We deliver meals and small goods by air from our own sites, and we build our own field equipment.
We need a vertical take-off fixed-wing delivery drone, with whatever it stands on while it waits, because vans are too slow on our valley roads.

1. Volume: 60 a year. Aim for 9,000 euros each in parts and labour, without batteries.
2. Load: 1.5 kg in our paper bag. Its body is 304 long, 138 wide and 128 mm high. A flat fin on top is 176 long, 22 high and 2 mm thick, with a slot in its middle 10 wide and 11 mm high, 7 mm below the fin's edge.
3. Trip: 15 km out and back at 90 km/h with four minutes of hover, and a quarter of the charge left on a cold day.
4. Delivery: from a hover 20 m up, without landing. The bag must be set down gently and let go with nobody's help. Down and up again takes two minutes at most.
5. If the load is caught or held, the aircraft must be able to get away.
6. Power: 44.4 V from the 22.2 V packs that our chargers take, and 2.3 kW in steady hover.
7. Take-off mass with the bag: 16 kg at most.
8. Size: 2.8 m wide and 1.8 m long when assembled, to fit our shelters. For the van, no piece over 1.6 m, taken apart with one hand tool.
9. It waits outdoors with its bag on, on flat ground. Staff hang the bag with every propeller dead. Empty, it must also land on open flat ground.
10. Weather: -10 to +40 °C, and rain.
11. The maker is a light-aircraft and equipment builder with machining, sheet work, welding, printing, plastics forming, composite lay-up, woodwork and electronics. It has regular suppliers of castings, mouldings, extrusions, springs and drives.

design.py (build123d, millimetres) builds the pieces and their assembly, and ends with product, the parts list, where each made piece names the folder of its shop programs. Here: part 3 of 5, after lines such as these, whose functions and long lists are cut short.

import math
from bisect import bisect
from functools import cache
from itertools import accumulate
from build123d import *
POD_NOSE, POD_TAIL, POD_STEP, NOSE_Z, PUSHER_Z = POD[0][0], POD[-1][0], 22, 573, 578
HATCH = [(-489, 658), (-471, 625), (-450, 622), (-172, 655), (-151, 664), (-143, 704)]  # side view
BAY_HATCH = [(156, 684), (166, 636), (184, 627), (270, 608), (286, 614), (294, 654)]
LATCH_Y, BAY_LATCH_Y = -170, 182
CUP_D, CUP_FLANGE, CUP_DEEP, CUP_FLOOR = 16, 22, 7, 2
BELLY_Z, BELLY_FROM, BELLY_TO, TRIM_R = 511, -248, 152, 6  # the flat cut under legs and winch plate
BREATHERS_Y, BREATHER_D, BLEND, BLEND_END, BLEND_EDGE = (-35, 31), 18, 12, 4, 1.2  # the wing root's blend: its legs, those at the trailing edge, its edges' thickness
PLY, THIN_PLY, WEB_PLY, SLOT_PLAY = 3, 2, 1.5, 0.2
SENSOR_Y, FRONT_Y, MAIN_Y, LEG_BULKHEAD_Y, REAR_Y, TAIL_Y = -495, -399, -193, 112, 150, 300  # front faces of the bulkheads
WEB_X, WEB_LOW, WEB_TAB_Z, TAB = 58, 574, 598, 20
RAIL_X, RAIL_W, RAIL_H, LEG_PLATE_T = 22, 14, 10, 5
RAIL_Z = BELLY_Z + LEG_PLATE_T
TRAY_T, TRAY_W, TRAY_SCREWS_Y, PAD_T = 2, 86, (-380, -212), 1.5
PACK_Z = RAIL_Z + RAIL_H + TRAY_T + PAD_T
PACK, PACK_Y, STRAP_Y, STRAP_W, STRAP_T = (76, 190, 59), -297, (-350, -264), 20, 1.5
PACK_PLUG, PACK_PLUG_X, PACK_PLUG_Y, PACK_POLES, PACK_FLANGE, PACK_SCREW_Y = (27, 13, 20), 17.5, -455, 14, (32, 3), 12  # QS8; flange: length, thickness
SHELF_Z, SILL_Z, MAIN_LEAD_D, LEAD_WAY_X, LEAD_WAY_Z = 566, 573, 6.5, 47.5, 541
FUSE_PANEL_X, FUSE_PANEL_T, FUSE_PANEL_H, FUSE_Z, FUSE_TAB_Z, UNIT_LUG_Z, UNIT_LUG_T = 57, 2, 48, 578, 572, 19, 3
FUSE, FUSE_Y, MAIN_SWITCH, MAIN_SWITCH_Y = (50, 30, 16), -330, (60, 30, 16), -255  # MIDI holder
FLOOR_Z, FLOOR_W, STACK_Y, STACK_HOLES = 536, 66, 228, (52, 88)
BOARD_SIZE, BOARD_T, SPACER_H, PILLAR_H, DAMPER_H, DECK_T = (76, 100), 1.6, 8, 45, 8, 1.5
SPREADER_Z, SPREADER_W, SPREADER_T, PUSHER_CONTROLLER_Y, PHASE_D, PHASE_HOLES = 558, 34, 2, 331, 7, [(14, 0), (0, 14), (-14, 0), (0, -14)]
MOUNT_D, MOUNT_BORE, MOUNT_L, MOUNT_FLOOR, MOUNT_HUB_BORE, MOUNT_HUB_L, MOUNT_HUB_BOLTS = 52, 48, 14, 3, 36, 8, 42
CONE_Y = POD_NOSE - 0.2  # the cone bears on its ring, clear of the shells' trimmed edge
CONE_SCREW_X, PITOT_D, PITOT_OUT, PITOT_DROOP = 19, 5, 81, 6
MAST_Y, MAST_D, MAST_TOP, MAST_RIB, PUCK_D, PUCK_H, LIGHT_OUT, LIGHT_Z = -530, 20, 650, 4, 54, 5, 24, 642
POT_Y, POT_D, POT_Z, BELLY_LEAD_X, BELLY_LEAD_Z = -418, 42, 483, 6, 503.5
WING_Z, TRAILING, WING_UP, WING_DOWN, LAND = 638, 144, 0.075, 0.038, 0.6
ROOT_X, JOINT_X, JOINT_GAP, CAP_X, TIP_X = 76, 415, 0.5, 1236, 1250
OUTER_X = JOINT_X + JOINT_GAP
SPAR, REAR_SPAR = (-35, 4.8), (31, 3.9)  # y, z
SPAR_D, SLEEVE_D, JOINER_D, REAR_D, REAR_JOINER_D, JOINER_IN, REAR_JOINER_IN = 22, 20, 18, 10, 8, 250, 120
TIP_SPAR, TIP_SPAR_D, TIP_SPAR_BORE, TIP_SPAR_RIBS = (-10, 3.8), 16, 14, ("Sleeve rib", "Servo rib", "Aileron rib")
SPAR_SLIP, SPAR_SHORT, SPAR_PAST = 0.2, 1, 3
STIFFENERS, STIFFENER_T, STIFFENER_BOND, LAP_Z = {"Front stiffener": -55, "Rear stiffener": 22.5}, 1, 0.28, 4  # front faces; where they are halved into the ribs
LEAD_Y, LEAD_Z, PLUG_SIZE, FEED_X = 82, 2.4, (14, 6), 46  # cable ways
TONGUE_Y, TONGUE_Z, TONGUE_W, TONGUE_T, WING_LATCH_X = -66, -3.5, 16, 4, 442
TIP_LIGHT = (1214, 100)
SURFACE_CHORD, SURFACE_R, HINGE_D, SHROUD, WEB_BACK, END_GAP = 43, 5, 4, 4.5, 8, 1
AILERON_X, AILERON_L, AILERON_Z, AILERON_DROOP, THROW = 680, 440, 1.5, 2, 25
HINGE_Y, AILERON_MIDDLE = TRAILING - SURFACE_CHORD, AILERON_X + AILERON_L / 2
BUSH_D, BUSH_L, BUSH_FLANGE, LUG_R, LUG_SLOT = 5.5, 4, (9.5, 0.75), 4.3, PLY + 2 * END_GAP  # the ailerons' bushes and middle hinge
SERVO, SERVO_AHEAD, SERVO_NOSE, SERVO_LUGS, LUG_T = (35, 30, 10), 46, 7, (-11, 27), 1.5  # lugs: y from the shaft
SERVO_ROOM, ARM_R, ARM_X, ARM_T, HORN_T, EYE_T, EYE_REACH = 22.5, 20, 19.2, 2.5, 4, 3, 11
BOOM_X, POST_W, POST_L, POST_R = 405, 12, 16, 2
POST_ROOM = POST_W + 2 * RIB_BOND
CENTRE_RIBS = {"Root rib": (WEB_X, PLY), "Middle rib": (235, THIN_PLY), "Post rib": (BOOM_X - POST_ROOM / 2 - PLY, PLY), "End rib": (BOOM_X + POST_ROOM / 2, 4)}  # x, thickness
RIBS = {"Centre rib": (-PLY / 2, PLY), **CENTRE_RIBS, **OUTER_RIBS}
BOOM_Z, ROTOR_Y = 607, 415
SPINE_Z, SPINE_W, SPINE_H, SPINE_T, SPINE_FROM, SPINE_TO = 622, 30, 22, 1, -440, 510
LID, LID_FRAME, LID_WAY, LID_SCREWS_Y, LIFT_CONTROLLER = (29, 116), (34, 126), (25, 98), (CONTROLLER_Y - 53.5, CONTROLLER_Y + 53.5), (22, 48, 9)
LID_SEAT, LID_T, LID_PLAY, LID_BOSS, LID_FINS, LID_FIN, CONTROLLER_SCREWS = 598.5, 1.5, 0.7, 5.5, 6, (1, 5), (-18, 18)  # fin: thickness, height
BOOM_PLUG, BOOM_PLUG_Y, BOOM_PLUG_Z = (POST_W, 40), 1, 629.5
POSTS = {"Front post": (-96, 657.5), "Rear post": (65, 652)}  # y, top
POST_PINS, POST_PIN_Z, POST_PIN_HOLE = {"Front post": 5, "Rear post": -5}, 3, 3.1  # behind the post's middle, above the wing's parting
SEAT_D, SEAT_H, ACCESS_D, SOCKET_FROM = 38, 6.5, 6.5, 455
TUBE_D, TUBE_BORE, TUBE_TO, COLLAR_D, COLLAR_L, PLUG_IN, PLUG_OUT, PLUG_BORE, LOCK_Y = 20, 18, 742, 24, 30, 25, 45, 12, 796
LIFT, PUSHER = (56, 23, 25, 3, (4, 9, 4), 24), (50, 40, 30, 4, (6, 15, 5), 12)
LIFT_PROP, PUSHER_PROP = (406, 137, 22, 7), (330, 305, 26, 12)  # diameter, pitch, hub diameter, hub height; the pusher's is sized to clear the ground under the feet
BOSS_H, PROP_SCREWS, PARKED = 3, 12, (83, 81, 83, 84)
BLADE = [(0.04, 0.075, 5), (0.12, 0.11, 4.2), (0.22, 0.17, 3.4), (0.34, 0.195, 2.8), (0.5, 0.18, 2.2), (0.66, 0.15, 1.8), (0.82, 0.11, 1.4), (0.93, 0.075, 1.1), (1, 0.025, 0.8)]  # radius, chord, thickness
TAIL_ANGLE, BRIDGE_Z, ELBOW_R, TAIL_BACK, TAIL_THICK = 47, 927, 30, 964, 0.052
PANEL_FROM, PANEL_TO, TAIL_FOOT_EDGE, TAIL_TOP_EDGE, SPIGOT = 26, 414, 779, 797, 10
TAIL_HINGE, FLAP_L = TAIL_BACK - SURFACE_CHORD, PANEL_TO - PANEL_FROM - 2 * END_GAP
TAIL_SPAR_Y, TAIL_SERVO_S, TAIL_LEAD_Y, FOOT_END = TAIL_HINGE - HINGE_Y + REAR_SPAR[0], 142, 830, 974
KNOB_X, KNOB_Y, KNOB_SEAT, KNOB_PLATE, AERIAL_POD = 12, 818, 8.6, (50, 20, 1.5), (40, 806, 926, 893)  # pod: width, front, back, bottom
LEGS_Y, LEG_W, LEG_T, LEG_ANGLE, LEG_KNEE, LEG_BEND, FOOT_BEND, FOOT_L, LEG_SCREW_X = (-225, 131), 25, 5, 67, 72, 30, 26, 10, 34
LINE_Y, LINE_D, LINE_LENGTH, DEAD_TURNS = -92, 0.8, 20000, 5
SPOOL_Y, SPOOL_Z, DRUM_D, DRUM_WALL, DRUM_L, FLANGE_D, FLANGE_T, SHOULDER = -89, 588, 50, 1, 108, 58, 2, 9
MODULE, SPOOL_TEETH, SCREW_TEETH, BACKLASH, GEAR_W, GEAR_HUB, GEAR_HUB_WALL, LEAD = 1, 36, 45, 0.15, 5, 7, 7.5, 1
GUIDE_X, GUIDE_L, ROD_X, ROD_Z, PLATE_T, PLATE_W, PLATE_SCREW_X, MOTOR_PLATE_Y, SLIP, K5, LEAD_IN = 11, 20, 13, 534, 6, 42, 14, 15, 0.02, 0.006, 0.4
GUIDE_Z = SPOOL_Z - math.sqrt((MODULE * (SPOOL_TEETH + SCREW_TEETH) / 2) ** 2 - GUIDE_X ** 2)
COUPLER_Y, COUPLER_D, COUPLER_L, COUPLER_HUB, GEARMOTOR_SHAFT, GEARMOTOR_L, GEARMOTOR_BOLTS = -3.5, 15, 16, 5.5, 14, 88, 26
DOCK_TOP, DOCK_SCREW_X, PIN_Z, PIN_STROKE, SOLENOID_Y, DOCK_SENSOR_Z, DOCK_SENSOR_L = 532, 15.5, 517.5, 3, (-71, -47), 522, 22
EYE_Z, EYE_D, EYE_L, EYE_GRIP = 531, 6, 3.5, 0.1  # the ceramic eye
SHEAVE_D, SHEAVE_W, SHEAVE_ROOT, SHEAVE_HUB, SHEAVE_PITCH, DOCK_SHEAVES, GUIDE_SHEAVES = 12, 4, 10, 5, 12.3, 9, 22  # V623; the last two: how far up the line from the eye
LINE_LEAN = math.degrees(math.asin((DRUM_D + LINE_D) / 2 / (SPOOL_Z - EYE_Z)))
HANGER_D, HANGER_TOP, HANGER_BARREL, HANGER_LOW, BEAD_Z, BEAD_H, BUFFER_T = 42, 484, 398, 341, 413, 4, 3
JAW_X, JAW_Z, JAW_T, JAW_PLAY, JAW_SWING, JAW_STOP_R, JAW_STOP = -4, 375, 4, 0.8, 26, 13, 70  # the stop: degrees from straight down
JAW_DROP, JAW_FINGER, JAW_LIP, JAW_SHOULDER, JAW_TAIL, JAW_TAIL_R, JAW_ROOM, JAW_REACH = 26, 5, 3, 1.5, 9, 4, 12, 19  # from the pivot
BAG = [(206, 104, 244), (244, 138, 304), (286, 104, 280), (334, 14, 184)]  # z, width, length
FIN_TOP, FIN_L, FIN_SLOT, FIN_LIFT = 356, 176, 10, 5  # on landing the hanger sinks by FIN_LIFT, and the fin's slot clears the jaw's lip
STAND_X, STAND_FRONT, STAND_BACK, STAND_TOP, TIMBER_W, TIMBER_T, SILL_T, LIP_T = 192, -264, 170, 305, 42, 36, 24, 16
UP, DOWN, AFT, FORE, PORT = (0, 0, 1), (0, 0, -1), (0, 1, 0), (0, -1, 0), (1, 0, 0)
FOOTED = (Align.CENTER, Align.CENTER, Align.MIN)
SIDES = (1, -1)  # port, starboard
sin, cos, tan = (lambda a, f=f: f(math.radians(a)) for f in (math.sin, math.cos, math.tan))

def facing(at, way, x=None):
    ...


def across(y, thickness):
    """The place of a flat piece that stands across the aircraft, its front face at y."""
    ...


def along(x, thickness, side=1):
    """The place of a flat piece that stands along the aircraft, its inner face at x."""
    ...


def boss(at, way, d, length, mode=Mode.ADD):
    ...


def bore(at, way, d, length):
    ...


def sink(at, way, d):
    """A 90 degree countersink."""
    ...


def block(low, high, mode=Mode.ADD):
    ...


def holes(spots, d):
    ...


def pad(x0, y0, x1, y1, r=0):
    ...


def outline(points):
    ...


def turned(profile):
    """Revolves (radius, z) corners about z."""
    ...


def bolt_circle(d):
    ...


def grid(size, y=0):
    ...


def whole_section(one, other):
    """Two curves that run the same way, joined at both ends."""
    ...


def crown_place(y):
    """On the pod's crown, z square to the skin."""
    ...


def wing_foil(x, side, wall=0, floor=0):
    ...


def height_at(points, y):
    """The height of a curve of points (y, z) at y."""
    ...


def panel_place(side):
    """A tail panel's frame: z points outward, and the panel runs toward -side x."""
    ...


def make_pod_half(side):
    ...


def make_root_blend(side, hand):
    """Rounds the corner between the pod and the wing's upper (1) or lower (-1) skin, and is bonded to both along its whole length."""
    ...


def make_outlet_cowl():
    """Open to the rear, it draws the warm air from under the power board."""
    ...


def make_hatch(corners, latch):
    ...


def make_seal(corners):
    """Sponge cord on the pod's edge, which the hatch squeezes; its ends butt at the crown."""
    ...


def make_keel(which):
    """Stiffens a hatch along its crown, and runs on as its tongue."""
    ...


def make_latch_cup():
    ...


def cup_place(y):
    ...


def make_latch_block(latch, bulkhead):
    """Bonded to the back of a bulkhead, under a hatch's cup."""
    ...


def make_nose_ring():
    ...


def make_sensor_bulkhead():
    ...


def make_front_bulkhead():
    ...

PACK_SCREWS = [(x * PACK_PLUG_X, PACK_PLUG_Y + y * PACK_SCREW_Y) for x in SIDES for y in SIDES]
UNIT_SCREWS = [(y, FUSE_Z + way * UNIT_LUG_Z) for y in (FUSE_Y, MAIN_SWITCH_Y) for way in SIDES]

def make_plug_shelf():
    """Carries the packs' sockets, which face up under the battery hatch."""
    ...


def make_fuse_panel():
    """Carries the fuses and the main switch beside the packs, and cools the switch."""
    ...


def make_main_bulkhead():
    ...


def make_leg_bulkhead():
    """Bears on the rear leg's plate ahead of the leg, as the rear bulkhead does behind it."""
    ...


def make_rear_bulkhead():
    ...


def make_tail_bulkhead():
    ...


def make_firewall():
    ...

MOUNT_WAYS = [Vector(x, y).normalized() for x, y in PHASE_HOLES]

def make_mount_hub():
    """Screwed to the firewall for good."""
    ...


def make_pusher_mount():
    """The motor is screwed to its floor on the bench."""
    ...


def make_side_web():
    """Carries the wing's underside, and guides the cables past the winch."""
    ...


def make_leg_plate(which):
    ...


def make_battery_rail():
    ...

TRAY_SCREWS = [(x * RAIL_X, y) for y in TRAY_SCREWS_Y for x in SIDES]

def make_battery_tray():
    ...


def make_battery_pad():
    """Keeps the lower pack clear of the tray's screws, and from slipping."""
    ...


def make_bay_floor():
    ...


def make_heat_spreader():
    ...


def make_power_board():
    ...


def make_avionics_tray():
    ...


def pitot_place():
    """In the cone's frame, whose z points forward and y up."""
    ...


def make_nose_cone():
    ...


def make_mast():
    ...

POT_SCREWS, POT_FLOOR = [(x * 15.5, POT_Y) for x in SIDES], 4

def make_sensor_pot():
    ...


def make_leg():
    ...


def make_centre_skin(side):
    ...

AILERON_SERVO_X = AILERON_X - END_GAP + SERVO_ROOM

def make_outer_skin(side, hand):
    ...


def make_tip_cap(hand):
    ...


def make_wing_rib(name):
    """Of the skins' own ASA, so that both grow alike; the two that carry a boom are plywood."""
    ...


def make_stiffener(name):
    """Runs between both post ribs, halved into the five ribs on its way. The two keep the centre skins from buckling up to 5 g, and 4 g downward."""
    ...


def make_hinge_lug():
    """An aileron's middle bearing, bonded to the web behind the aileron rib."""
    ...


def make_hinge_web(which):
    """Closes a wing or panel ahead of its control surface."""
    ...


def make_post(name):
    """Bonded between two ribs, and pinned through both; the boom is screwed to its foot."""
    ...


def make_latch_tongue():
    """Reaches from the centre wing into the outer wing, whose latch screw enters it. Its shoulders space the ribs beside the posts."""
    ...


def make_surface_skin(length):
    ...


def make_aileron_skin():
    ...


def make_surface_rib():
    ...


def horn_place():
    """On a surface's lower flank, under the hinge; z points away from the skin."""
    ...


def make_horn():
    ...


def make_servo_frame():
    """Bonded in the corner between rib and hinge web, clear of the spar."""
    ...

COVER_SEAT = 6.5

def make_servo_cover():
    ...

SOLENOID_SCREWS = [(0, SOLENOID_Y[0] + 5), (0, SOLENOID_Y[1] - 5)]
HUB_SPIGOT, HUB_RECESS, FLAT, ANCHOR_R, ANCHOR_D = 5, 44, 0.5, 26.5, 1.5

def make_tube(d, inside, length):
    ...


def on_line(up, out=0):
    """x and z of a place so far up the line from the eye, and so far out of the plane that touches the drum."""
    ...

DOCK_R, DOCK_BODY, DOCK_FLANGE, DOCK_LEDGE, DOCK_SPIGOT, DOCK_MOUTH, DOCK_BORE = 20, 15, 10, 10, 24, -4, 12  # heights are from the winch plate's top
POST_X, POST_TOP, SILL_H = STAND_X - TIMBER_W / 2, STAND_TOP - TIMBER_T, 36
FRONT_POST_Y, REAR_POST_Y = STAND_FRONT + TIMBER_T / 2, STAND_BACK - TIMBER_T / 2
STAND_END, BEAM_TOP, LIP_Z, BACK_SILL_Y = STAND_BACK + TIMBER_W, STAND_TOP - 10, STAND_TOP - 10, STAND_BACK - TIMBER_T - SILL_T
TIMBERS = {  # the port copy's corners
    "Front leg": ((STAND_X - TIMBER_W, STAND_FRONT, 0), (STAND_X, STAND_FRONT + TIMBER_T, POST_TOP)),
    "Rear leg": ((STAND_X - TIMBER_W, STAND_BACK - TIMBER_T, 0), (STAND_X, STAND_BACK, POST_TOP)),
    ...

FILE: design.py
STAND_SCREWS = [  # port side: head, direction, diameter, length, the timbers that it joins
    ((POST_X, FRONT_POST_Y, STAND_TOP), DOWN, 4, 60, ("Top rail", "Front leg")),
    ((POST_X, REAR_POST_Y, STAND_TOP), DOWN, 4, 60, ("Top rail", "Rear leg")),
    ((POST_X - 9, STAND_END, BEAM_TOP - 13), FORE, 4, 70, ("Back beam", "Top rail")),
    ((STAND_X, STAND_FRONT + SILL_T / 2, 13), (-1, 0, 0), 4, 70, ("Front leg", "Front sill")),
    ((POST_X, STAND_FRONT, 23), AFT, 4, 60, ("Front leg", "Side sill")),
    ((POST_X, STAND_BACK, 23), FORE, 4, 80, ("Rear leg", "Back sill", "Side sill")),
    ((120, STAND_END - 10, BEAM_TOP + 32), DOWN, 3, 50, ("Back lip", "Back beam")),
    ((STAND_X + LIP_T, -205, LIP_Z), (-1, 0, 0), 3, 35, ("Side lip", "Top rail")),
    ((STAND_X + LIP_T, 160, LIP_Z), (-1, 0, 0), 3, 35, ("Side lip", "Top rail"))]


def timber_middle(name, side=1):
    low, high = map(Vector, TIMBERS[name])
    return Vector(side * (low.X + high.X) / 2, (low.Y + high.Y) / 2, (low.Z + high.Z) / 2)


def timber_size(name):
    return Vector(TIMBERS[name][1]) - Vector(TIMBERS[name][0])


def timber_holes(name, side=1):
    """Mouth, direction, diameter, depth and countersink of each screw hole, about the timber's middle."""
    found, size = [], timber_size(name)
    for hand in SIDES if timber_middle(name).X == 0 else (side,):
        for (x, y, z), (i, j, k), d, length, through in STAND_SCREWS:
            if name in through:
                way = Vector(hand * i, j, k)
                head, deep = Vector(hand * x, y, z) - timber_middle(name, side), abs(size.dot(way))
                lead = -deep / 2 - head.dot(way)
                last = name == through[-1]
                found.append((head + way * lead, way, 0.75 * d if last else d + 0.5, length - lead + 1 if last else deep, 2 * d if name == through[0] else 0))
    return found


def make_timber(name, side=1):
    with BuildPart() as part:
        Box(*timber_size(name))
        for at, way, d, deep, head in timber_holes(name, side):
            bore(at, way, d, deep)
            if head:
                sink(at, way, head)
    return part.part


# ---------------------------------------------------------------- bought parts

def make_screw(kind, d, length):
    """ISO4762, ISO7380, TAPPING, WOOD, ISO4026 and DIN464; the shank points to -z."""
    r = d / 2
    shank = [(0, -length), (0.77 * r, -length), (r, 0.12 * d - length)]
    point = [(0, -length), (0.15, -length), (r, (1.2 if kind == "WOOD" else 0.8) * d - length)]
    cap = {2: 1.9, 2.5: 2.25, 3: 2.75, 4: 3.5}.get(d)
    profile, key, top = {
        "ISO4762": lambda: (shank + [(r, 0), (cap, 0), (cap, 0.9 * d), (cap - 0.1 * d, d), (0, d)], 0.8 * d, d),
        "ISO7380": lambda: (shank + [(r, 0), (1.9 * r, 0), (1.9 * r, 0.08 * d), (1.7 * r, 0.25 * d), (1.25 * r, 0.43 * d), (0.8 * r, 0.55 * d), (0, 0.55 * d)], 0.62 * d, 0.55 * d),
        "TAPPING": lambda: (point + [(r, 0), (1.9 * r, 0), (1.9 * r, 0.45 * d), (1.25 * r, 0.83 * d), (0, 0.83 * d)], 0.6 * d, 0.83 * d),
        "WOOD": lambda: (point + [(r, -r), (d, 0), (0, 0)], 0.7 * d, 0),
        "ISO4026": lambda: (shank + [(r, 0), (0, 0)], 0.5 * d, 0),
        "DIN464": lambda: (shank + [(r, 0), (d, 0), (d, 1.5 * d), (2 * d, 1.5 * d), (2 * d, 2.25 * d), (1.9 * d, 2.4 * d), (0, 2.4 * d)], 0, 0)}[kind]()
    with BuildPart() as part:
        turned(profile)
        if key:
            with BuildSketch(Plane.XY.offset(top)):
                RegularPolygon(key / 2, 6, major_radius=False)
            extrude(amount=-0.35 * d, mode=Mode.SUBTRACT)
    return part.part


def make_turned(profile):
    with BuildPart() as part:
        turned(profile)
    return part.part


def make_insert(d, length):
    return make_turned([(d / 2, 0), (d / 2 + 0.5, 0), (d / 2 + 0.5, -length), (d / 2, -length)])


def make_pin(d, length):
    return make_turned([(0, 0), (0.4 * d, 0), (d / 2, 0.1 * d), (d / 2, length - 0.1 * d), (0.4 * d, length), (0, length)])


def make_knurled_pin(d, length):
    with BuildPart() as part:
        add(make_pin(d, length))
        with BuildSketch(Plane.XY.offset(length)), PolarLocations(d / 2, 12):
            Rectangle(0.3, 0.3, rotation=45)
        extrude(amount=-6, mode=Mode.SUBTRACT)
    return part.part


def make_case(size, r=2):
    with BuildPart() as part:
        with BuildSketch():
            RectangleRounded(*size[:2], r)
        extrude(amount=size[2])
    return part.part


def make_module(size, sockets):
    """A cased electronic unit, with a row of plug sockets along each side of its lid."""
    with BuildPart() as part:
        add(make_case(size))
        chamfer(part.edges().group_by(Axis.Z)[-1], 1)
        with Locations((0, 0, size[2])), GridLocations(size[0] - 9, (size[1] - 4) / sockets, 2, sockets):
            Box(4, (size[1] - 4) / sockets - 3, 8, mode=Mode.SUBTRACT)
    return part.part


def make_controller(size):
    """A motor controller under its finned lid."""
    with BuildPart() as part:
        add(make_case(size))
        with Locations((0, 0, size[2])), GridLocations(4, 0, 5, 1):
            Box(2, size[1] - 12, 4, mode=Mode.SUBTRACT)
    return part.part


def make_lift_controller():
    """z = 0 is its metal base, which has two tapped holes."""
    with BuildPart() as part:
        add(make_case(LIFT_CONTROLLER))
        for y in CONTROLLER_SCREWS:
            bore((0, y, 0), UP, 2, 5)
    return part.part


def make_hinge_bush():
    """z = 0 is the back of its flange."""
    (flange, thick), inside, outside = BUSH_FLANGE, HINGE_D / 2 + 0.025, BUSH_D / 2 + 0.025
    return make_turned([(inside, thick), (flange / 2, thick), (flange / 2, 0), (outside, 0), (outside, thick - BUSH_L + 0.5), (outside - 0.2, thick - BUSH_L), (inside, thick - BUSH_L)])


def make_socket(size, r):
    """z = 0 is its mouth."""
    with BuildPart() as part:
        add(make_case(size, r))
        add(make_case((size[0] - 3, size[1] - 3, 6), r - 1.5), mode=Mode.SUBTRACT)
    return part.part

def make_plug(size, r, flange=None):
    """z = 0 meets its socket's mouth; a flange has its face that far behind."""
    with BuildPart() as part:
        with Locations((0, 0, -size[2])):
            add(make_case(size, r))
        add(make_case((size[0] - 3, size[1] - 3, 6), r - 1.5))
        chamfer(part.edges().group_by(Axis.Z)[-1], 0.4 * (r - 1.5))
        if flange:
            with Locations((0, 0, -flange - 2)):
                add(make_case((size[0] + 10, size[1] + 8, 2), r))
    return part.part


def make_pack_socket():
    """z = 0 is its mouth, which stands 1 above its flange."""
    with BuildPart() as part:
        with BuildSketch(Plane.XY.offset(1)):
            RectangleRounded(PACK_PLUG[0], PACK_FLANGE[0], 4)
            Rectangle(PACK_PLUG[0] - 2, PACK_PLUG[1] - 2, mode=Mode.SUBTRACT)
            holes([(0, way * PACK_SCREW_Y) for way in SIDES], 3.2)
        extrude(amount=PACK_FLANGE[1])
        add(make_socket(PACK_PLUG, 2))
    return part.part


def make_lugged_case(size):
    with BuildPart() as part:
        add(make_case(size, 4))
        with BuildSketch():
            SlotOverall(2 * UNIT_LUG_Z + 9, 9, rotation=90)
            holes([(0, way * UNIT_LUG_Z) for way in SIDES], 3.2)
        extrude(amount=UNIT_LUG_T)
    return part.part


def make_joiner(d, inside, length):
    """A wing joiner, chamfered at both ends."""
    r = d / 2
    return make_turned([(inside / 2, 0), (r - 0.6, 0), (r, 1), (r, length - 1), (r - 0.6, length), (inside / 2, length)])


def make_pack():
    with BuildPart() as part:
        Box(*PACK, align=FOOTED)
        fillet(part.edges().filter_by(Axis.Y), 4)
    return part.part


def make_strap():
    """Round both packs, through the tray and under its rails; z = 0 is the rails' underside."""
    x, top = PACK[0] / 2, PACK_Z - RAIL_Z + 2 * PACK[2]
    half = [(RAIL_X + RAIL_W / 2 + 1.5, 0), (x, RAIL_H - 3), (x, top)]
    with BuildPart() as part:
        with BuildSketch(Plane.XZ):
            inside = outline(half + [(-a, z) for a, z in half[::-1]])
            add(inside)
            offset(amount=STRAP_T)
            add(inside, mode=Mode.SUBTRACT)
        extrude(amount=STRAP_W / 2, both=True)
    return part.part


def make_spacer(height, stud):
    """A hexagon spacer, tapped M3; with a stud, one end is male."""
    with BuildPart() as part:
        with BuildSketch():
            RegularPolygon(2.75, 6, major_radius=False)
        extrude(amount=height)
        bore((0, 0, height), DOWN, 3, 8 if stud else height)
        if stud:
            boss((0, 0, 0), DOWN, 3, stud)
    return part.part


def make_nut(d, flats, height):
    with BuildPart() as part:
        with BuildSketch():
            RegularPolygon(flats / 2, 6, major_radius=False)
            Circle(d / 2, mode=Mode.SUBTRACT)
        extrude(amount=height)
    return part.part


def make_damper():
    return make_turned([(0, -5), (1.5, -5), (1.5, 0), (4, 0), (4, 1.5), (3.2, DAMPER_H / 2), (4, DAMPER_H - 1.5), (4, DAMPER_H), (1.5, DAMPER_H), (1.5, DAMPER_H - 5), (0, DAMPER_H - 5)])


def motor_seats(motor):
    """The heights of a motor's two bearings."""
    return 1.5, motor[1] - 3.5 - motor[4][2]


def stator_stack(motor):
    d, high, _, _, _, teeth = motor
    with BuildSketch(Plane.XY.offset(8.5)) as sketch:
        Circle(d / 2 - 12.5)
        with PolarLocations(d / 2 - 9, teeth):
            Rectangle(9, 48 / teeth)
        with PolarLocations(d / 2 - 4.2, teeth):
            Rectangle(1.2, 0.75 * math.pi * (d - 8) / teeth)
    return Solid.extrude(sketch.face(), (0, 0, high - 14.5))


def make_stator(motor):
    """Base, bearing tube and laminations of an outrunner; its face has four tapped holes on a bolt circle. The pusher's base has windows for its leads and for air."""
    d, high, circle, bolt, (_, seat, width), _ = motor
    stack = stator_stack(motor)
    with BuildPart() as part:
        turned([(0, 0), (d / 2 - 3, 0), (d / 2 - 1, 3), (d / 2 - 1, 5), (seat / 2 + 2.5, 5), (seat / 2 + 2.5, high - 3.5), (0, high - 3.5)])
        add(stack)
        bore((0, 0, 0), UP, seat - 1.5, high)
        bore((0, 0, 0), UP, seat, motor_seats(motor)[0] + width)
        bore((0, 0, motor_seats(motor)[1]), UP, seat, high)
        for x, y in bolt_circle(circle):
            bore((x, y, 0), UP, bolt, 5)
        for x, y in PHASE_HOLES if motor == PUSHER else ():
            bore((x, y, 0), UP, PHASE_D, 5)
    return part.part


def make_winding(motor):
    d, high = motor[:2]
    stack = stator_stack(motor)
    with BuildPart() as part:
        turned([(d / 2 - 12, 7.5), (d / 2 - 11, 6.5), (d / 2 - 6.2, 6.5), (d / 2 - 5.2, 7.5), (d / 2 - 5.2, high - 5), (d / 2 - 6.2, high - 4), (d / 2 - 11, high - 4), (d / 2 - 12, high - 5)])
        add(stack, mode=Mode.SUBTRACT)
    return part.part


def make_rotor(motor):
    """Bell with magnets, and shaft. Lift: two M3 holes round a pilot. Pusher: an M6 shaft."""
    d, high, _, _, (shaft, _, _), teeth = motor
    out = LIFT_PROP[3] - 1 if motor == LIFT else PUSHER_PROP[3] + 10
    with BuildPart() as part:
        turned([(0, 0.5), (shaft / 2, 0.5), (shaft / 2, high - 3.5), (shaft / 2 + 0.8, high - 3.5), (shaft / 2 + 0.8, high - 3), (d / 2 - 1.2, high - 3), (d / 2 - 1.2, 5.5), (d / 2, 5.5),
                (d / 2, high - 2), (d / 2 - 2.5, high), (10, high), (10, high + BOSS_H), (shaft / 2, high + BOSS_H), (shaft / 2, high + BOSS_H + out), (0, high + BOSS_H + out)])
        with Locations((0, 0, 8)), PolarLocations(d / 2 - 2.05, teeth * 7 // 6):
            Box(2, 0.75 * math.pi * (d - 6) / (teeth * 7 // 6), high - 13.5, align=FOOTED)
        with BuildSketch(Plane.XY.offset(high)):
            with PolarLocations(0, 6):
                SlotArc(Edge.make_circle(d / 4 + 3.5, start_angle=-10, end_angle=10), 8)
        extrude(amount=-3, mode=Mode.SUBTRACT)
        for side in SIDES if motor == LIFT else ():
            bore((side * PROP_SCREWS / 2, 0, high + BOSS_H), DOWN, 3, BOSS_H + 3)
    return part.part


def make_propeller(prop, hand):
    """Two blades along x; hand 1 turns anticlockwise seen from +z and pushes the air to -z."""
    d, pitch, hub, high = prop

    def section(share, chord, thick):
        r = share * d / 2
        twist = min(math.degrees(math.atan(pitch / (2 * math.pi * r))), (8 if prop == LIFT_PROP else 14) + share * (55 if prop == LIFT_PROP else 90))
        sides = [[(0.4 - v * v, (0.35 + side * 0.65) * thick * 1.3 * v * (1 - v * v)) for v in (k / 6 for k in range(7))] for side in SIDES]
        rise = high / 2 + 2 * sin(180 * min(share * 1.4, 1))
        return whole_section(*([(r, hand * (u * chord * d / 2 * cos(twist) - w * 1.5 * sin(twist)), rise + u * chord * d / 2 * sin(twist) + w * 1.5 * cos(twist) - 0.8) for u, w in points] for points in sides))

    blade = Solid.make_loft([section(*row) for row in BLADE])
    with BuildPart() as part:
        Cylinder(hub / 2, high, align=FOOTED)
        with PolarLocations(0, 2):
            add(blade)
        bore((0, 0, -1), UP, 4.1 if prop == LIFT_PROP else 6.1, high + 2)
        for side in SIDES if prop == LIFT_PROP else ():
            bore((side * PROP_SCREWS / 2, 0, -1), UP, 3.2, high + 2)
    return part.part


def make_spinner():
    with BuildPart() as part:
        with BuildSketch(Plane.XZ):
            with BuildLine():
                Spline((12, 0), (10.5, 10), (6, 21), (0, 26), tangents=((0, 1), (-1, 0.3)))
                Polyline((0, 26), (0, 12), (3, 12), (3, 0), (12, 0))
            make_face()
        revolve()
        bore((-15, 0, 16), PORT, 3, 30)
    return part.part


def make_servo():
    """Its shaft lies on x; the two lugs are in its middle plane. Its lead plugs into the case."""
    with BuildPart() as part:
        block((-SERVO[0] / 2, -SERVO_NOSE, -SERVO[2] / 2), (SERVO[0] / 2, SERVO[1] - SERVO_NOSE, SERVO[2] / 2))
        fillet(part.edges().filter_by(Axis.X), 1.5)
        with BuildSketch():
            pad(-5, SERVO_LUGS[0] - 3, 5, SERVO_LUGS[1] + 3, 2)
            holes([(0, y) for y in SERVO_LUGS], 2.2)
        extrude(amount=LUG_T / 2, both=True)
        boss((SERVO[0] / 2, 0, 0), PORT, 8.5, 1.5)
        bore((ARM_X, 0, 0), (-1, 0, 0), 5.1, 8)
    return part.part


def make_servo_arm():
    with BuildPart() as part:
        with BuildSketch(Plane.YZ.offset(ARM_X)):
            Circle(4)
            with Locations((0, -ARM_R)):
                Circle(2.8)
            add(outline([(-4, -0.3), (-2.8, -ARM_R), (2.8, -ARM_R), (4, -0.3)]))
            holes([(0, -ARM_R)], 2)
        extrude(amount=ARM_T)
        boss((ARM_X, 0, 0), (-1, 0, 0), 5, 7.9)
    return part.part


def make_rod_end():
    """Its eye lies on x, and the rod screws in along y."""
    with BuildPart() as part:
        boss((-EYE_T / 2, 0, 0), PORT, 5.6, EYE_T)
        block((-EYE_T / 2, 0, -1.9), (EYE_T / 2, EYE_REACH, 1.9))
        bore((-EYE_T, 0, 0), PORT, 3.06, 2 * EYE_T)
        bore((0, EYE_REACH, 0), FORE, 2, 7)
    return part.part


def make_pivot_screw():
    """z = 0 is the shoulder's end, which bears on the arm or horn."""
    return make_turned([(0, -HORN_T), (1, -HORN_T), (1, 0), (1.5, 0), (1.5, EYE_T + 0.3), (2.3, EYE_T + 0.3), (2.3, EYE_T + 1.6), (0, EYE_T + 1.6)])


def make_wing_plug(length):
    with BuildPart() as part:
        Box(PLUG_SIZE[0] - 0.2, PLUG_SIZE[1] - 0.2, length, align=FOOTED)
    return part.part


def make_pitot():
    """z = 0 is the cone's tip; a hose barb points into the pod."""
    with BuildPart() as part:
        turned([(0, -24), (PITOT_D / 2, -24), (PITOT_D / 2, PITOT_OUT - 3), (1, PITOT_OUT), (0.6, PITOT_OUT), (0.6, PITOT_OUT - 20), (0, PITOT_OUT - 20)])
        boss((0, 0, -24), DOWN, 2.5, 8)
    return part.part


def make_small_grommet():
    return make_turned([(2.7, -PLY), (PHASE_D / 2, -PLY), (PHASE_D / 2, 0), (4.5, 0), (4.5, 1), (2.7, 1)])


def make_blanking_plug():
    return make_turned([(0, 0), (2, 0), (2, -3), (ACCESS_D / 2 - 0.4, -3), (ACCESS_D / 2, -2.2), (ACCESS_D / 2, 0), (5, 0), (5, 0.8), (3.5, 2), (0, 2.4)])


def make_light():
    return make_turned([(0, -4), (2.5, -4), (2.5, 0), (4.5, 0), (4.5, 2), (3.6, 4), (2, 5.2), (0, 5.6)])


def make_rangefinder():
    """z = 0 is its flange's top; both lenses look down."""
    with BuildPart() as part:
        Cylinder(POT_D / 2 - 2.3, 2, align=(Align.CENTER, Align.CENTER, Align.MAX))
        Cylinder(12, 12, align=FOOTED)
        for side in SIDES:
            boss((0, side * 6.5, -2), DOWN, 11, 3)
            bore((side * POT_SCREWS[0][0], 0, 0), DOWN, 2.4, 2)
    return part.part


def make_gearmotor():
    """z = 0 is its face: pilot 16, four M3 on a circle of 26. The brake sits on its tail."""
    with BuildPart() as part:
        turned([(3.1, -10), (3.1, 2), (8, 2), (8, 0), (16, 0), (16, -30), (14, -30), (14, -68), (12, -70), (14, -72), (14, -GEARMOTOR_L), (0, -GEARMOTOR_L), (0, -10)])
        for x, y in bolt_circle(GEARMOTOR_BOLTS):
            bore((x, y, 0), DOWN, 3, 7)
    return part.part


def make_gearmotor_shaft():
    with BuildPart() as part:
        turned([(0, -9.8), (3, -9.8), (3, GEARMOTOR_SHAFT - LEAD_IN), (3 - LEAD_IN, GEARMOTOR_SHAFT), (0, GEARMOTOR_SHAFT)])
        block((3 - FLAT, -5, 4), (5, 5, GEARMOTOR_SHAFT), Mode.SUBTRACT)
    return part.part


COUPLER_SCREWS = (COUPLER_HUB / 2, COUPLER_L - COUPLER_HUB / 2)


def make_coupler():
    """An Oldham coupling; its two hubs and the disc that slides between them are drawn as one"""
    r, shaft = COUPLER_D / 2, 3.015
    half = [(shaft, LEAD_IN), (shaft + LEAD_IN, 0), (r - 0.5, 0), (r, 0.5), (r, COUPLER_HUB), (r - 0.5, COUPLER_HUB)]
    with BuildPart() as part:
        turned(half + [(x, COUPLER_L - z) for x, z in half[::-1]])
        for z in COUPLER_SCREWS:
            bore((0, 0, z), PORT, 3, r)
    return part.part


def make_sheave():
    """The grooved outer ring of a ball bearing, about its middle plane."""
    half = [(2.8, SHEAVE_W / 2), (SHEAVE_D / 2, SHEAVE_W / 2), (SHEAVE_D / 2, 1.4), (SHEAVE_ROOT / 2, 0.4)]
    return make_turned(half + [(r, -z) for r, z in half[::-1]])


def make_sheave_hub():
    return make_turned([(r, way * SHEAVE_HUB / 2) for r, way in ((1.52, -1), (2.6, -1), (2.6, 1), (1.52, 1))])


def make_line_eye():
    """A polished ceramic ring, flared at both ends; z = 0 is its top."""
    with BuildPart() as part:
        with BuildSketch(Plane.XZ):
            with BuildLine():
                ThreePointArc((2, 0), (1, -EYE_L / 2), (2, -EYE_L))
                Polyline((2, -EYE_L), (EYE_D / 2, -EYE_L), (EYE_D / 2, 0), (2, 0))
            make_face()
        revolve()
    return part.part


def make_solenoid():
    with BuildPart() as part:
        block((-6, SOLENOID_Y[0], BELLY_Z), (6, SOLENOID_Y[1], BELLY_Z + 14))
        bore((0, SOLENOID_Y[0], PIN_Z), AFT, 4.1, 14 + PIN_STROKE)
        for x, y in SOLENOID_SCREWS:
            bore((x, y, BELLY_Z), UP, 2, 3.5)
    return part.part


def make_bag():
    """A folded paper bag; it hangs by a slot in its fin."""
    with BuildPart() as part:
        for z, width, length in BAG:
            with BuildSketch(Plane.XY.offset(z)):
                Rectangle(width, length)
        loft(ruled=True)
        block((-1, -FIN_L / 2, BAG[-1][0]), (1, FIN_L / 2, FIN_TOP))
        block((-2, -FIN_SLOT / 2, JAW_Z - JAW_DROP - JAW_FINGER - FIN_LIFT - 1), (2, FIN_SLOT / 2, JAW_Z - JAW_DROP + 0.05), Mode.SUBTRACT)
    return part.part


# ---------------------------------------------------------------- places

HERE, WING, FLIP, ABOUT = Location(), Location((0, 0, WING_Z)), Rotation(0, 180, 0), Rotation(0, 0, 180)
BOOMS = [Location((side * BOOM_X, 0, BOOM_Z)) for side in SIDES]
PANELS = [panel_place(side) for side in SIDES]
ROTORS = [Location((x * BOOM_X, y * ROTOR_Y, SPINE_Z + SEAT_H)) for x in SIDES for y in (-1, 1)]  # port front, port rear, starboard front, starboard rear
SPINNING = [place * Rotation(0, 0, angle) for place, angle in zip(ROTORS, PARKED)]
MOUNT_PLACE = facing((0, POD_TAIL, PUSHER_Z), AFT, PORT)
PUSHER_PLACE = MOUNT_PLACE * Location((0, 0, MOUNT_L))
MOUNT_SCREWS = [MOUNT_PLACE * facing(way * MOUNT_D / 2 + Vector(0, 0, MOUNT_HUB_L / 2), way) for way in MOUNT_WAYS]
CONE_PLACE = facing((0, CONE_Y, NOSE_Z), FORE, PORT)
WING_CUPS = [WING * Location((side * WING_LATCH_X, TONGUE_Y, TONGUE_Z - CUP_DEEP - 0.05), (180, 0, 0)) for side in SIDES]
CUPS = [cup_place(LATCH_Y), cup_place(BAY_LATCH_Y), *WING_CUPS]
AILERON_FRAME = WING * Location((0, HINGE_Y, AILERON_Z), (-AILERON_DROOP, 0, 0))
# Each surface: its hinge frame, the way its span runs, its start and length, its servo's place, the way the servo's shaft points
SURFACES = [*((AILERON_FRAME, side, AILERON_X, AILERON_L, AILERON_SERVO_X, side) for side in SIDES),
            *((panel * Location((0, TAIL_HINGE, 0)), -side, PANEL_FROM + END_GAP, FLAP_L, TAIL_SERVO_S, side) for panel, side in zip(PANELS, SIDES))]
MIDDLES = [frame * Location((hand * (start + length / 2), 0, 0)) for frame, hand, start, length, _, _ in SURFACES]
SERVOS = [frame * Location((hand * at, -SERVO_AHEAD, 0)) for frame, hand, _, _, at, _ in SURFACES]
SHAFTS = [row[-1] for row in SURFACES]
EYE_X = ARM_X + ARM_T + 0.15 + EYE_T / 2
POWER_Z = FLOOR_Z + PLY + SPACER_H
DECK_Z = POWER_Z + BOARD_T + PILLAR_H + DAMPER_H
STACK, MODEM_Y, RADIO_Y, AIRSPEED_Z = grid(STACK_HOLES, STACK_Y), STACK_Y - 22, STACK_Y + 20, 606
MESH = math.degrees(math.atan2(GUIDE_Z - SPOOL_Z, -GUIDE_X))  # from the spool to the lead screw
GUIDE_TRAVEL = LINE_LENGTH / (math.pi * (DRUM_D + LINE_D)) * LEAD * SPOOL_TEETH / SCREW_TEETH
WOUND_L = GUIDE_TRAVEL + DEAD_TURNS * LINE_D
GUIDE_Y = SPOOL_Y - WOUND_L / 2
# Two sheaves on the line guide, then two on the dock; z points to the screw's head
SHEAVES = [facing((on_line(up)[0], y + way * SHEAVE_PITCH / 2, on_line(up)[1]), (side * cos(LINE_LEAN), 0, -side * sin(LINE_LEAN)))
           for up, y, side in ((GUIDE_SHEAVES, GUIDE_Y, 1), (DOCK_SHEAVES, LINE_Y, -1)) for way in (-1, 1)]
HANGER, DOCK_SENSOR_Y = Location((0, LINE_Y, HANGER_TOP)), LINE_Y - DOCK_BORE / 2 - 0.1  # the sensor's whole face sees the spike's head, 0.1 to 0.5 away
LIDS = [place * turn for place in BOOMS for turn in (ABOUT, HERE)]
PACK_MOUTH_Z = SHELF_Z + PLY + PACK_FLANGE[1] + 1
PACK_PLUGS = [facing((side * PACK_PLUG_X, PACK_PLUG_Y, PACK_MOUTH_Z), DOWN, PORT) for side in SIDES]
BOOM_PLUGS = [Location((side * BOOM_X, BOOM_PLUG_Y, BOOM_PLUG_Z)) for side in SIDES]
TAIL_PLUG_Y, TAIL_LEAD_PLUG_L, AERIAL_FLOOR = TUBE_TO + COLLAR_L + PLUG_OUT, 12, AERIAL_POD[3] + 1.6
TAIL_PLUGS = [place * facing((0, TAIL_PLUG_Y, 0), AFT) for place in BOOMS]
TIP_LIGHT_Z = WING_Z + height_at(wing_foil(TIP_LIGHT[0] - 4.5, 1), TIP_LIGHT[1] - 4.5) + 0.05


def on_spool(y, way=AFT):
    """On the spool's axis, x away from the lead screw and half a tooth pitch further round, so that the two gears mesh."""
    turn = MESH + 180 + 180 / SPOOL_TEETH
    return facing((0, y, SPOOL_Z), way, (cos(turn), 0, sin(turn)))


def on_screw(y, way=AFT):
    turn = MESH + 180 + 360 * 10 / SCREW_TEETH
    return facing((-GUIDE_X, y, GUIDE_Z), way, (cos(turn), 0, sin(turn)))


def set_screw(place, z, shaft, length):
    return place * facing((shaft / 2 - FLAT + length, 0, z), PORT)


def from_below(spots, z):
    return [facing((x, y, z), DOWN) for x, y in spots]


def stand_screws(d, length):
    return [facing((side * x, y, z), (-side * i, -j, -k)) for (x, y, z), (i, j, k), *size, _ in STAND_SCREWS if size == [d, length] for side in SIDES]


def copies(piece, places):
    return [place * piece for place in places]


def both(name):
    return [Location(timber_middle(name, side)) for side in SIDES]


def ribs(name):
    x, thickness = RIBS[name]
    return copies(make_wing_rib(name), [WING * along(x, thickness, side) for side in SIDES])


def spanwise(spar, start, side=1):
    return WING * facing((side * start, *spar), (side, 0, 0))


def stiffener(name):
    return WING * across(STIFFENERS[name], STIFFENER_T) * make_stiffener(name)


def hinge_bushes(side):
    """In the servo rib, the lug and the tip rib; each flange faces the aileron."""
    faces = ((sum(RIBS["Servo rib"]), 1), (AILERON_MIDDLE + PLY / 2, 1), (RIBS["Tip rib"][0], -1))
    return [WING * facing((side * x, HINGE_Y, AILERON_Z), (side * way, 0, 0)) for x, way in faces]


if __name__ == "__main__":
    m3x6, m3x8, m3x10, m4x10 = make_screw("ISO7380", 3, 6), make_screw("ISO7380", 3, 8), make_screw("ISO4762", 3, 10), make_screw("ISO7380", 4, 10)
    centre_spar_l, tip_spar_x = 2 * (JOINT_X - SPAR_SHORT), RIBS["Sleeve rib"][0]
    sleeve_l, outer_spar_l, tip_spar_l = (sum(RIBS[last]) + SPAR_PAST - start for start, last in ((OUTER_X, "Servo rib"), (OUTER_X, "Tip rib"), (tip_spar_x, "Aileron rib")))
    tail_spar_l = PANEL_TO - PANEL_FROM + 10
    assembly = Compound(children=[
        Location(timber_middle("Front leg")) * make_timber("Front leg"),  # Stand post port-1
        Location(timber_middle("Front leg", -1)) * make_timber("Front leg", -1),  # Stand post starboard-1
        *copies(make_timber("Rear leg"), both("Rear leg")),  # Stand post rear
        Location(timber_middle("Top rail")) * make_timber("Top rail"),  # Stand rail port-1
        Location(timber_middle("Top rail", -1)) * make_timber("Top rail", -1),  # Stand rail starboard-1
        *copies(make_timber("Side lip"), [both("Side lip")[0], both("Side lip")[1] * FLIP]),  # Side lip
        Location(timber_middle("Back beam")) * make_timber("Back beam"),  # Back beam-1
        Location(timber_middle("Back lip")) * make_timber("Back lip"),  # Back lip-1
        Location(timber_middle("Front sill")) * make_timber("Front sill"),  # Front sill-1
        *copies(make_timber("Side sill"), both("Side sill")),  # Side sill
        Location(timber_middle("Back sill")) * make_timber("Back sill"),  # Back sill-1
        *copies(make_screw("WOOD", 4, 60), stand_screws(4, 60)),  # Stand screw
        *copies(make_screw("WOOD", 4, 70), stand_screws(4, 70)),  # Beam screw
        *copies(make_screw("WOOD", 4, 80), stand_screws(4, 80)),  # Sill screw
        *copies(make_screw("WOOD", 3, 50), stand_screws(3, 50)),  # Back lip screw
        *copies(make_screw("WOOD", 3, 35), stand_screws(3, 35)),  # Side lip screw

        HERE * make_pod_half(1),  # Pod port-1
        HERE * make_pod_half(-1),  # Pod starboard-1
        HERE * make_root_blend(1, 1),  # Root blend upper port-1
        HERE * make_root_blend(-1, 1),  # Root blend lower port-1
        HERE * make_root_blend(1, -1),  # Root blend upper starboard-1
        HERE * make_root_blend(-1, -1),  # Root blend lower starboard-1
        HERE * make_outlet_cowl(),  # Outlet cowl-1
        *copies(make_turned([(0, 0), (BREATHER_D / 2, 0), (BREATHER_D / 2, 0.8), (BREATHER_D / 2 - 2, 2), (0, 2)]), [crown_place(y) * Location((0, 0, 0.05)) for y in BREATHERS_Y]),  # Breather
        across(CONE_Y, PLY) * make_nose_ring(),  # Nose ring-1
        across(SENSOR_Y, PLY) * make_sensor_bulkhead(),  # Sensor bulkhead-1
        across(FRONT_Y, PLY) * make_front_bulkhead(),  # Front bulkhead-1
        across(MAIN_Y, PLY) * make_main_bulkhead(),  # Main bulkhead-1
        across(LEG_BULKHEAD_Y, PLY) * make_leg_bulkhead(),  # Leg bulkhead-1
        across(REAR_Y, PLY) * make_rear_bulkhead(),  # Rear bulkhead-1
        across(TAIL_Y, PLY) * make_tail_bulkhead(),  # Tail bulkhead-1
        across(POD_TAIL - PLY, PLY) * make_firewall(),  # Firewall-1
        *copies(make_side_web(), [along(WEB_X, PLY, side) for side in SIDES]),  # Side web
        Location((0, 0, BELLY_Z)) * make_leg_plate("front"),  # Front leg plate-1
        Location((0, 0, BELLY_Z)) * make_leg_plate("rear"),  # Rear leg plate-1
        *copies(make_battery_rail(), [Location((side * RAIL_X, 0, RAIL_Z)) for side in SIDES]),  # Battery rail
        Location((0, 0, RAIL_Z + RAIL_H)) * make_battery_tray(),  # Battery tray-1
        *copies(make_screw("WOOD", 2.5, 10), [Location((x, y, RAIL_Z + RAIL_H + TRAY_T)) for x, y in TRAY_SCREWS]),  # Tray screw
        Location((0, PACK_Y, PACK_Z - PAD_T)) * make_battery_pad(),  # Battery pad-1
        *copies(make_pack(), [Location((0, PACK_Y, PACK_Z + k * PACK[2])) for k in (0, 1)]),  # Battery pack
        *copies(make_strap(), [Location((0, y, RAIL_Z)) for y in STRAP_Y]),  # Battery strap
        Location((0, 0, SHELF_Z)) * make_plug_shelf(),  # Plug shelf-1
        *copies(make_pack_socket(), PACK_PLUGS),  # Pack socket
        *copies(make_screw("ISO7380", 3, 10), [Location((x, y, PACK_MOUTH_Z - 1)) for x, y in PACK_SCREWS]),  # Pack socket screw
        *copies(make_nut(3, 5.5, 2.4), from_below(PACK_SCREWS, SHELF_Z)),  # Pack socket nut
        *copies(make_plug(PACK_PLUG, 2), PACK_PLUGS),  # Pack plug
        along(FUSE_PANEL_X, FUSE_PANEL_T) * make_fuse_panel(),  # Fuse panel-1
        facing((FUSE_PANEL_X, FUSE_Y, FUSE_Z), (-1, 0, 0), AFT) * make_lugged_case(FUSE),  # Main fuse-1
        facing((FUSE_PANEL_X, MAIN_SWITCH_Y, FUSE_Z), (-1, 0, 0), AFT) * make_lugged_case(MAIN_SWITCH),  # Main switch-1
        *copies(make_screw("TAPPING", 2.9, 9.5), [facing((FUSE_PANEL_X - UNIT_LUG_T, y, z), (-1, 0, 0)) for y, z in UNIT_SCREWS]),  # Fuse panel screw
        Location((0, 0, FLOOR_Z)) * make_bay_floor(),  # Bay floor-1
        Location((0, 0, SPREADER_Z)) * make_heat_spreader(),  # Heat spreader-1
        *copies(make_leg(), [Location((0, y, BELLY_Z - LEG_T / 2)) for y in LEGS_Y]),  # Leg
        *copies(m4x10, from_below([(side * LEG_SCREW_X, y) for y in LEGS_Y for side in SIDES], BELLY_Z - LEG_T)),  # Leg screw

        HERE * make_hatch(HATCH, LATCH_Y),  # Battery hatch-1
        HERE * make_hatch(BAY_HATCH, BAY_LATCH_Y),  # Avionics hatch-1
        HERE * make_seal(HATCH),  # Battery hatch seal-1
        HERE * make_seal(BAY_HATCH),  # Avionics hatch seal-1
        along(-PLY / 2, PLY) * make_keel("battery"),  # Battery hatch keel-1
        along(-PLY / 2, PLY) * make_keel("avionics"),  # Avionics hatch keel-1
        CUPS[0] * make_latch_block(LATCH_Y, MAIN_Y),  # Front latch block-1
        CUPS[1] * make_latch_block(BAY_LATCH_Y, REAR_Y),  # Rear latch block-1
        *copies(make_latch_cup(), CUPS),  # Latch cup
        *copies(make_screw("ISO7380", 4, 8), [place * Location((0, 0, CUP_FLOOR - CUP_DEEP)) for place in CUPS]),  # Latch screw
        *copies(make_insert(4, 6), [*(place * Location((0, 0, -CUP_DEEP)) for place in CUPS[:2]), *(Location((side * KNOB_X, KNOB_Y, BRIDGE_Z - KNOB_SEAT)) for side in SIDES)]),  # Insert M4

        CONE_PLACE * make_nose_cone(),  # Nose cone-1
        *copies(make_screw("TAPPING", 2.9, 9.5), [facing((side * CONE_SCREW_X, CONE_Y + PLY, NOSE_Z), AFT) for side in SIDES]),  # Cone screw
        CONE_PLACE * pitot_place() * make_pitot(),  # Pitot tube-1
        facing((0, SENSOR_Y + PLY, AIRSPEED_Z), AFT, PORT) * make_case((22, 18, 9)),  # Airspeed sensor-1
        HERE * make_mast(),  # Mast-1
        Location((0, MAST_Y, MAST_TOP)) * make_turned([(0, 0), (PUCK_D / 2, 0), (PUCK_D / 2, PUCK_H - 2), (PUCK_D / 2 - 3, PUCK_H), (0, PUCK_H)]),  # Satellite receiver-1
        facing((0, MAST_Y + LIGHT_OUT, LIGHT_Z), AFT) * make_light(),  # Nose light-1
        Location((*TIP_LIGHT, TIP_LIGHT_Z)) * make_light(),  # Tip light-1
        HERE * make_sensor_pot(),  # Sensor pot-1
        Location((0, POT_Y, POT_Z + POT_FLOOR + 2)) * make_rangefinder(),  # Rangefinder-1

        *copies(make_screw("TAPPING", 2.2, 9.5), from_below(POT_SCREWS, POT_Z + POT_FLOOR)),  # Rangefinder screw

        *copies(make_spacer(SPACER_H, 0), [Location((x, y, FLOOR_Z + PLY)) for x, y in STACK]),  # Board spacer
        *copies(m3x6, from_below(STACK, FLOOR_Z)),  # Spacer screw
        Location((0, STACK_Y, POWER_Z)) * make_power_board(),  # Power board-1
        *copies(make_spacer(PILLAR_H, 4.5), [Location((x, y, POWER_Z + BOARD_T)) for x, y in STACK]),  # Tray pillar
        *copies(make_damper(), [Location((x, y, DECK_Z - DAMPER_H)) for x, y in STACK]),  # Tray damper
        Location((0, STACK_Y, DECK_Z)) * make_avionics_tray(),  # Avionics tray-1
        *copies(m3x6, [Location((x, y, DECK_Z + DECK_T)) for x, y in STACK]),  # Avionics tray screw
        Location((0, STACK_Y - 22, DECK_Z + DECK_T)) * make_module((42, 52, 17), 4),  # Autopilot-1
        Location((0, STACK_Y + 28, DECK_Z + DECK_T)) * make_module((42, 42, 15), 2),  # Companion computer-1
        Location((0, MODEM_Y, DECK_Z), (0, 180, 0)) * make_module((32, 44, 8), 1),  # Modem-1
        Location((0, RADIO_Y, DECK_Z), (0, 180, 0)) * make_module((22, 34, 6), 1),  # Radio receiver-1

        MOUNT_PLACE * make_mount_hub(),  # Mount hub-1
        *copies(make_screw("ISO7380", 3, 10), [facing((x, POD_TAIL - PLY, PUSHER_Z + z), FORE) for x, z in bolt_circle(MOUNT_HUB_BOLTS)]),  # Mount hub screw
        MOUNT_PLACE * make_pusher_mount(),  # Pusher mount-1
        *copies(m3x8, MOUNT_SCREWS),  # Pusher mount screw
        PUSHER_PLACE * make_stator(PUSHER),  # Pusher stator-1
        PUSHER_PLACE * make_winding(PUSHER),  # Pusher winding-1
        *copies(make_tube(PUSHER[4][1], PUSHER[4][0] + 0.06, PUSHER[4][2]), [PUSHER_PLACE * Location((0, 0, z)) for z in motor_seats(PUSHER)]),  # Pusher bearing
        PUSHER_PLACE * make_rotor(PUSHER),  # Pusher rotor-1
        *copies(make_screw("ISO7380", 4, 8), [facing((x, POD_TAIL + MOUNT_L - MOUNT_FLOOR, PUSHER_Z + z), FORE) for x, z in bolt_circle(PUSHER[2])]),  # Pusher screw
        PUSHER_PLACE * Location((0, 0, PUSHER[1] + BOSS_H + PUSHER_PROP[3]), (180, 0, 0)) * make_propeller(PUSHER_PROP, -1),  # Pusher propeller-1
        PUSHER_PLACE * Location((0, 0, PUSHER[1] + BOSS_H + PUSHER_PROP[3])) * make_spinner(),  # Spinner nut-1
        Location((0, PUSHER_CONTROLLER_Y, SPREADER_Z + SPREADER_T)) * make_controller((30, 54, 12)),  # Pusher controller-1
        *copies(make_small_grommet(), [facing((x, POD_TAIL - PLY, PUSHER_Z + z), FORE) for x, z in PHASE_HOLES[:3]]),  # Firewall grommet
        *copies(make_small_grommet(), [facing((x, POD_TAIL + MOUNT_L - MOUNT_FLOOR, PUSHER_Z + z), FORE) for x, z in PHASE_HOLES[:3]]),  # Mount grommet

        WING * make_centre_skin(1),  # Centre skin upper-1
        WING * make_centre_skin(-1),  # Centre skin lower-1
        spanwise(SPAR, -centre_spar_l / 2) * make_tube(SPAR_D, JOINER_D, centre_spar_l),  # Main spar-1
        spanwise(REAR_SPAR, -centre_spar_l / 2) * make_tube(REAR_D, REAR_JOINER_D, centre_spar_l),  # Rear spar-1
        WING * along(*RIBS["Centre rib"]) * make_wing_rib("Centre rib"),  # Centre rib-1
        stiffener("Front stiffener"),  # Front stiffener-1
        stiffener("Rear stiffener"),  # Rear stiffener-1
        *ribs("Root rib"),  # Root rib
        *ribs("Middle rib"),  # Middle rib
        *ribs("Post rib"),  # Post rib
        *ribs("End rib"),  # End rib
        *copies(make_post("Front post"), [Location((side * BOOM_X, POSTS["Front post"][0], SPINE_Z)) for side in SIDES]),  # Front post
        *copies(make_post("Rear post"), [Location((side * BOOM_X, POSTS["Rear post"][0], SPINE_Z)) for side in SIDES]),  # Rear post
        *copies(make_pin(3, 20), [WING * facing((side * sum(CENTRE_RIBS["End rib"]), y + POST_PINS[post], POST_PIN_Z), (-side, 0, 0)) for side in SIDES for post, (y, _) in POSTS.items()]),  # Post pin
        *copies(make_tube(REAR_D + 2, REAR_D + SPAR_SLIP, POST_ROOM), [spanwise(REAR_SPAR, BOOM_X - POST_ROOM / 2, side) for side in SIDES]),  # Rib spacer
        *copies(make_latch_tongue(), [WING * Location((side * WING_LATCH_X, TONGUE_Y, TONGUE_Z), (0, 0, 90 - side * 90)) for side in SIDES]),  # Latch tongue
        *copies(make_wing_plug(10), [WING * facing((side * (JOINT_X + 0.2), LEAD_Y, LEAD_Z), (-side, 0, 0), AFT) for side in SIDES]),  # Wing socket
        *copies(make_socket((*BOOM_PLUG, 22), 4), BOOM_PLUGS),  # Boom socket

        WING * make_outer_skin(1, 1),  # Wing skin upper port-1
        WING * make_outer_skin(-1, 1),  # Wing skin lower port-1
        WING * make_outer_skin(1, -1),  # Wing skin upper starboard-1
        WING * make_outer_skin(-1, -1),  # Wing skin lower starboard-1
        WING * make_tip_cap(1),  # Tip cap port-1
        WING * make_tip_cap(-1),  # Tip cap starboard-1
        *ribs("Joint rib"),  # Joint rib
        *ribs("Sleeve rib"),  # Sleeve rib
        *ribs("Servo rib"),  # Servo rib
        *ribs("Aileron rib"),  # Aileron rib
        *ribs("Tip rib"),  # Tip rib
        *copies(make_tube(SLEEVE_D, JOINER_D, sleeve_l), [spanwise(SPAR, OUTER_X, side) for side in SIDES]),  # Spar sleeve
        *copies(make_tube(REAR_D, REAR_JOINER_D, outer_spar_l), [spanwise(REAR_SPAR, OUTER_X, side) for side in SIDES]),  # Outer spar
        *copies(make_tube(TIP_SPAR_D, TIP_SPAR_BORE, tip_spar_l), [spanwise(TIP_SPAR, tip_spar_x, side) for side in SIDES]),  # Tip spar
        *copies(make_joiner(JOINER_D - 0.1, JOINER_D - 3, 2 * JOINER_IN), [spanwise(SPAR, JOINT_X - JOINER_IN, side) for side in SIDES]),  # Main joiner
        *copies(make_joiner(REAR_JOINER_D - 0.1, REAR_JOINER_D - 2, 2 * REAR_JOINER_IN), [spanwise(REAR_SPAR, JOINT_X - REAR_JOINER_IN, side) for side in SIDES]),  # Rear joiner
        *copies(make_wing_plug(12), [WING * facing((side * (JOINT_X + 0.2), LEAD_Y, LEAD_Z), (side, 0, 0), AFT) for side in SIDES]),  # Wing plug
        *copies(make_hinge_web("aileron"), [WING * across(HINGE_Y - WEB_BACK - WEB_PLY, WEB_PLY), WING * facing((0, HINGE_Y - WEB_BACK - WEB_PLY, 0), AFT, (-1, 0, 0))]),  # Aileron web
        *copies(make_hinge_lug(), [WING * Location((0, HINGE_Y, AILERON_Z)) * along(AILERON_MIDDLE - PLY / 2, PLY, side) for side in SIDES]),  # Hinge lug
        *copies(make_hinge_bush(), [place for side in SIDES for place in hinge_bushes(side)]),  # Hinge bush

        *copies(make_aileron_skin(), [place * turn for place in MIDDLES[:2] for turn in (HERE, FLIP)]),  # Aileron skin
        *copies(make_surface_skin(FLAP_L), [place * turn for place in MIDDLES[2:] for turn in (HERE, FLIP)]),  # Flap skin
        *copies(make_surface_rib(), [frame * along(s, PLY, hand) for frame, hand, start, length, at, shaft in SURFACES for s in (start, at + hand * shaft * ARM_X, start + length - PLY)]
                + [place * along(LUG_SLOT / 2, PLY, side) for place in MIDDLES[:2] for side in SIDES]),  # Surface rib
        *copies(make_tube(HINGE_D, 0, AILERON_L + 12), [place * facing((-AILERON_L / 2 - 6, 0, 0), PORT) for place in MIDDLES[:2]]),  # Aileron hinge rod
        *copies(make_tube(HINGE_D, 0, FLAP_L + 12), [place * facing((-FLAP_L / 2 - 6, 0, 0), PORT) for place in MIDDLES[2:]]),  # Flap hinge rod
        *copies(make_horn(), [place * Location((shaft * (ARM_X + ARM_T - HORN_T / 2), SERVO_AHEAD, 0)) * horn_place() for place, shaft in zip(SERVOS, SHAFTS)]),  # Horn
        *copies(make_servo_frame(), [place * (Location((0, 0, LUG_T / 2)) if shaft > 0 else Location((0, 0, LUG_T / 2 + PLY)) * FLIP) for place, shaft in zip(SERVOS, SHAFTS)]),  # Servo frame
        *copies(make_servo(), [place * (HERE if shaft > 0 else FLIP) for place, shaft in zip(SERVOS, SHAFTS)]),  # Servo
        *copies(make_servo_arm(), [place * (HERE if shaft > 0 else ABOUT) for place, shaft in zip(SERVOS, SHAFTS)]),  # Servo arm
        *copies(make_servo_cover(), SERVOS),  # Servo cover
        *copies(make_screw("ISO4762", 2, 10), [place * facing((0, y, -COVER_SEAT), DOWN) for place in SERVOS for y in SERVO_LUGS]),  # Servo screw
        *copies(make_rod_end(), [place * Location((shaft * EYE_X, y, -ARM_R)) * turn for place, shaft in zip(SERVOS, SHAFTS) for y, turn in ((0, HERE), (SERVO_AHEAD, ABOUT))]),  # Rod end
        *copies(make_turned([(0, 0), (1, 0), (1, -36), (0, -36)]), [place * facing((shaft * EYE_X, SERVO_AHEAD / 2 + 18, -ARM_R), AFT) for place, shaft in zip(SERVOS, SHAFTS)]),  # Pushrod
        *copies(make_nut(2, 4, 1.6), [place * Location((shaft * EYE_X, y, -ARM_R)) * turn * facing((0, EYE_REACH, 0), AFT, UP) for place, shaft in zip(SERVOS, SHAFTS) for y, turn in ((0, HERE), (SERVO_AHEAD, ABOUT))]),  # Pushrod nut
        *copies(make_insert(2, HORN_T), [place * facing((shaft * (ARM_X + ARM_T), SERVO_AHEAD, -ARM_R), (shaft, 0, 0)) for place, shaft in zip(SERVOS, SHAFTS)]),  # Horn insert
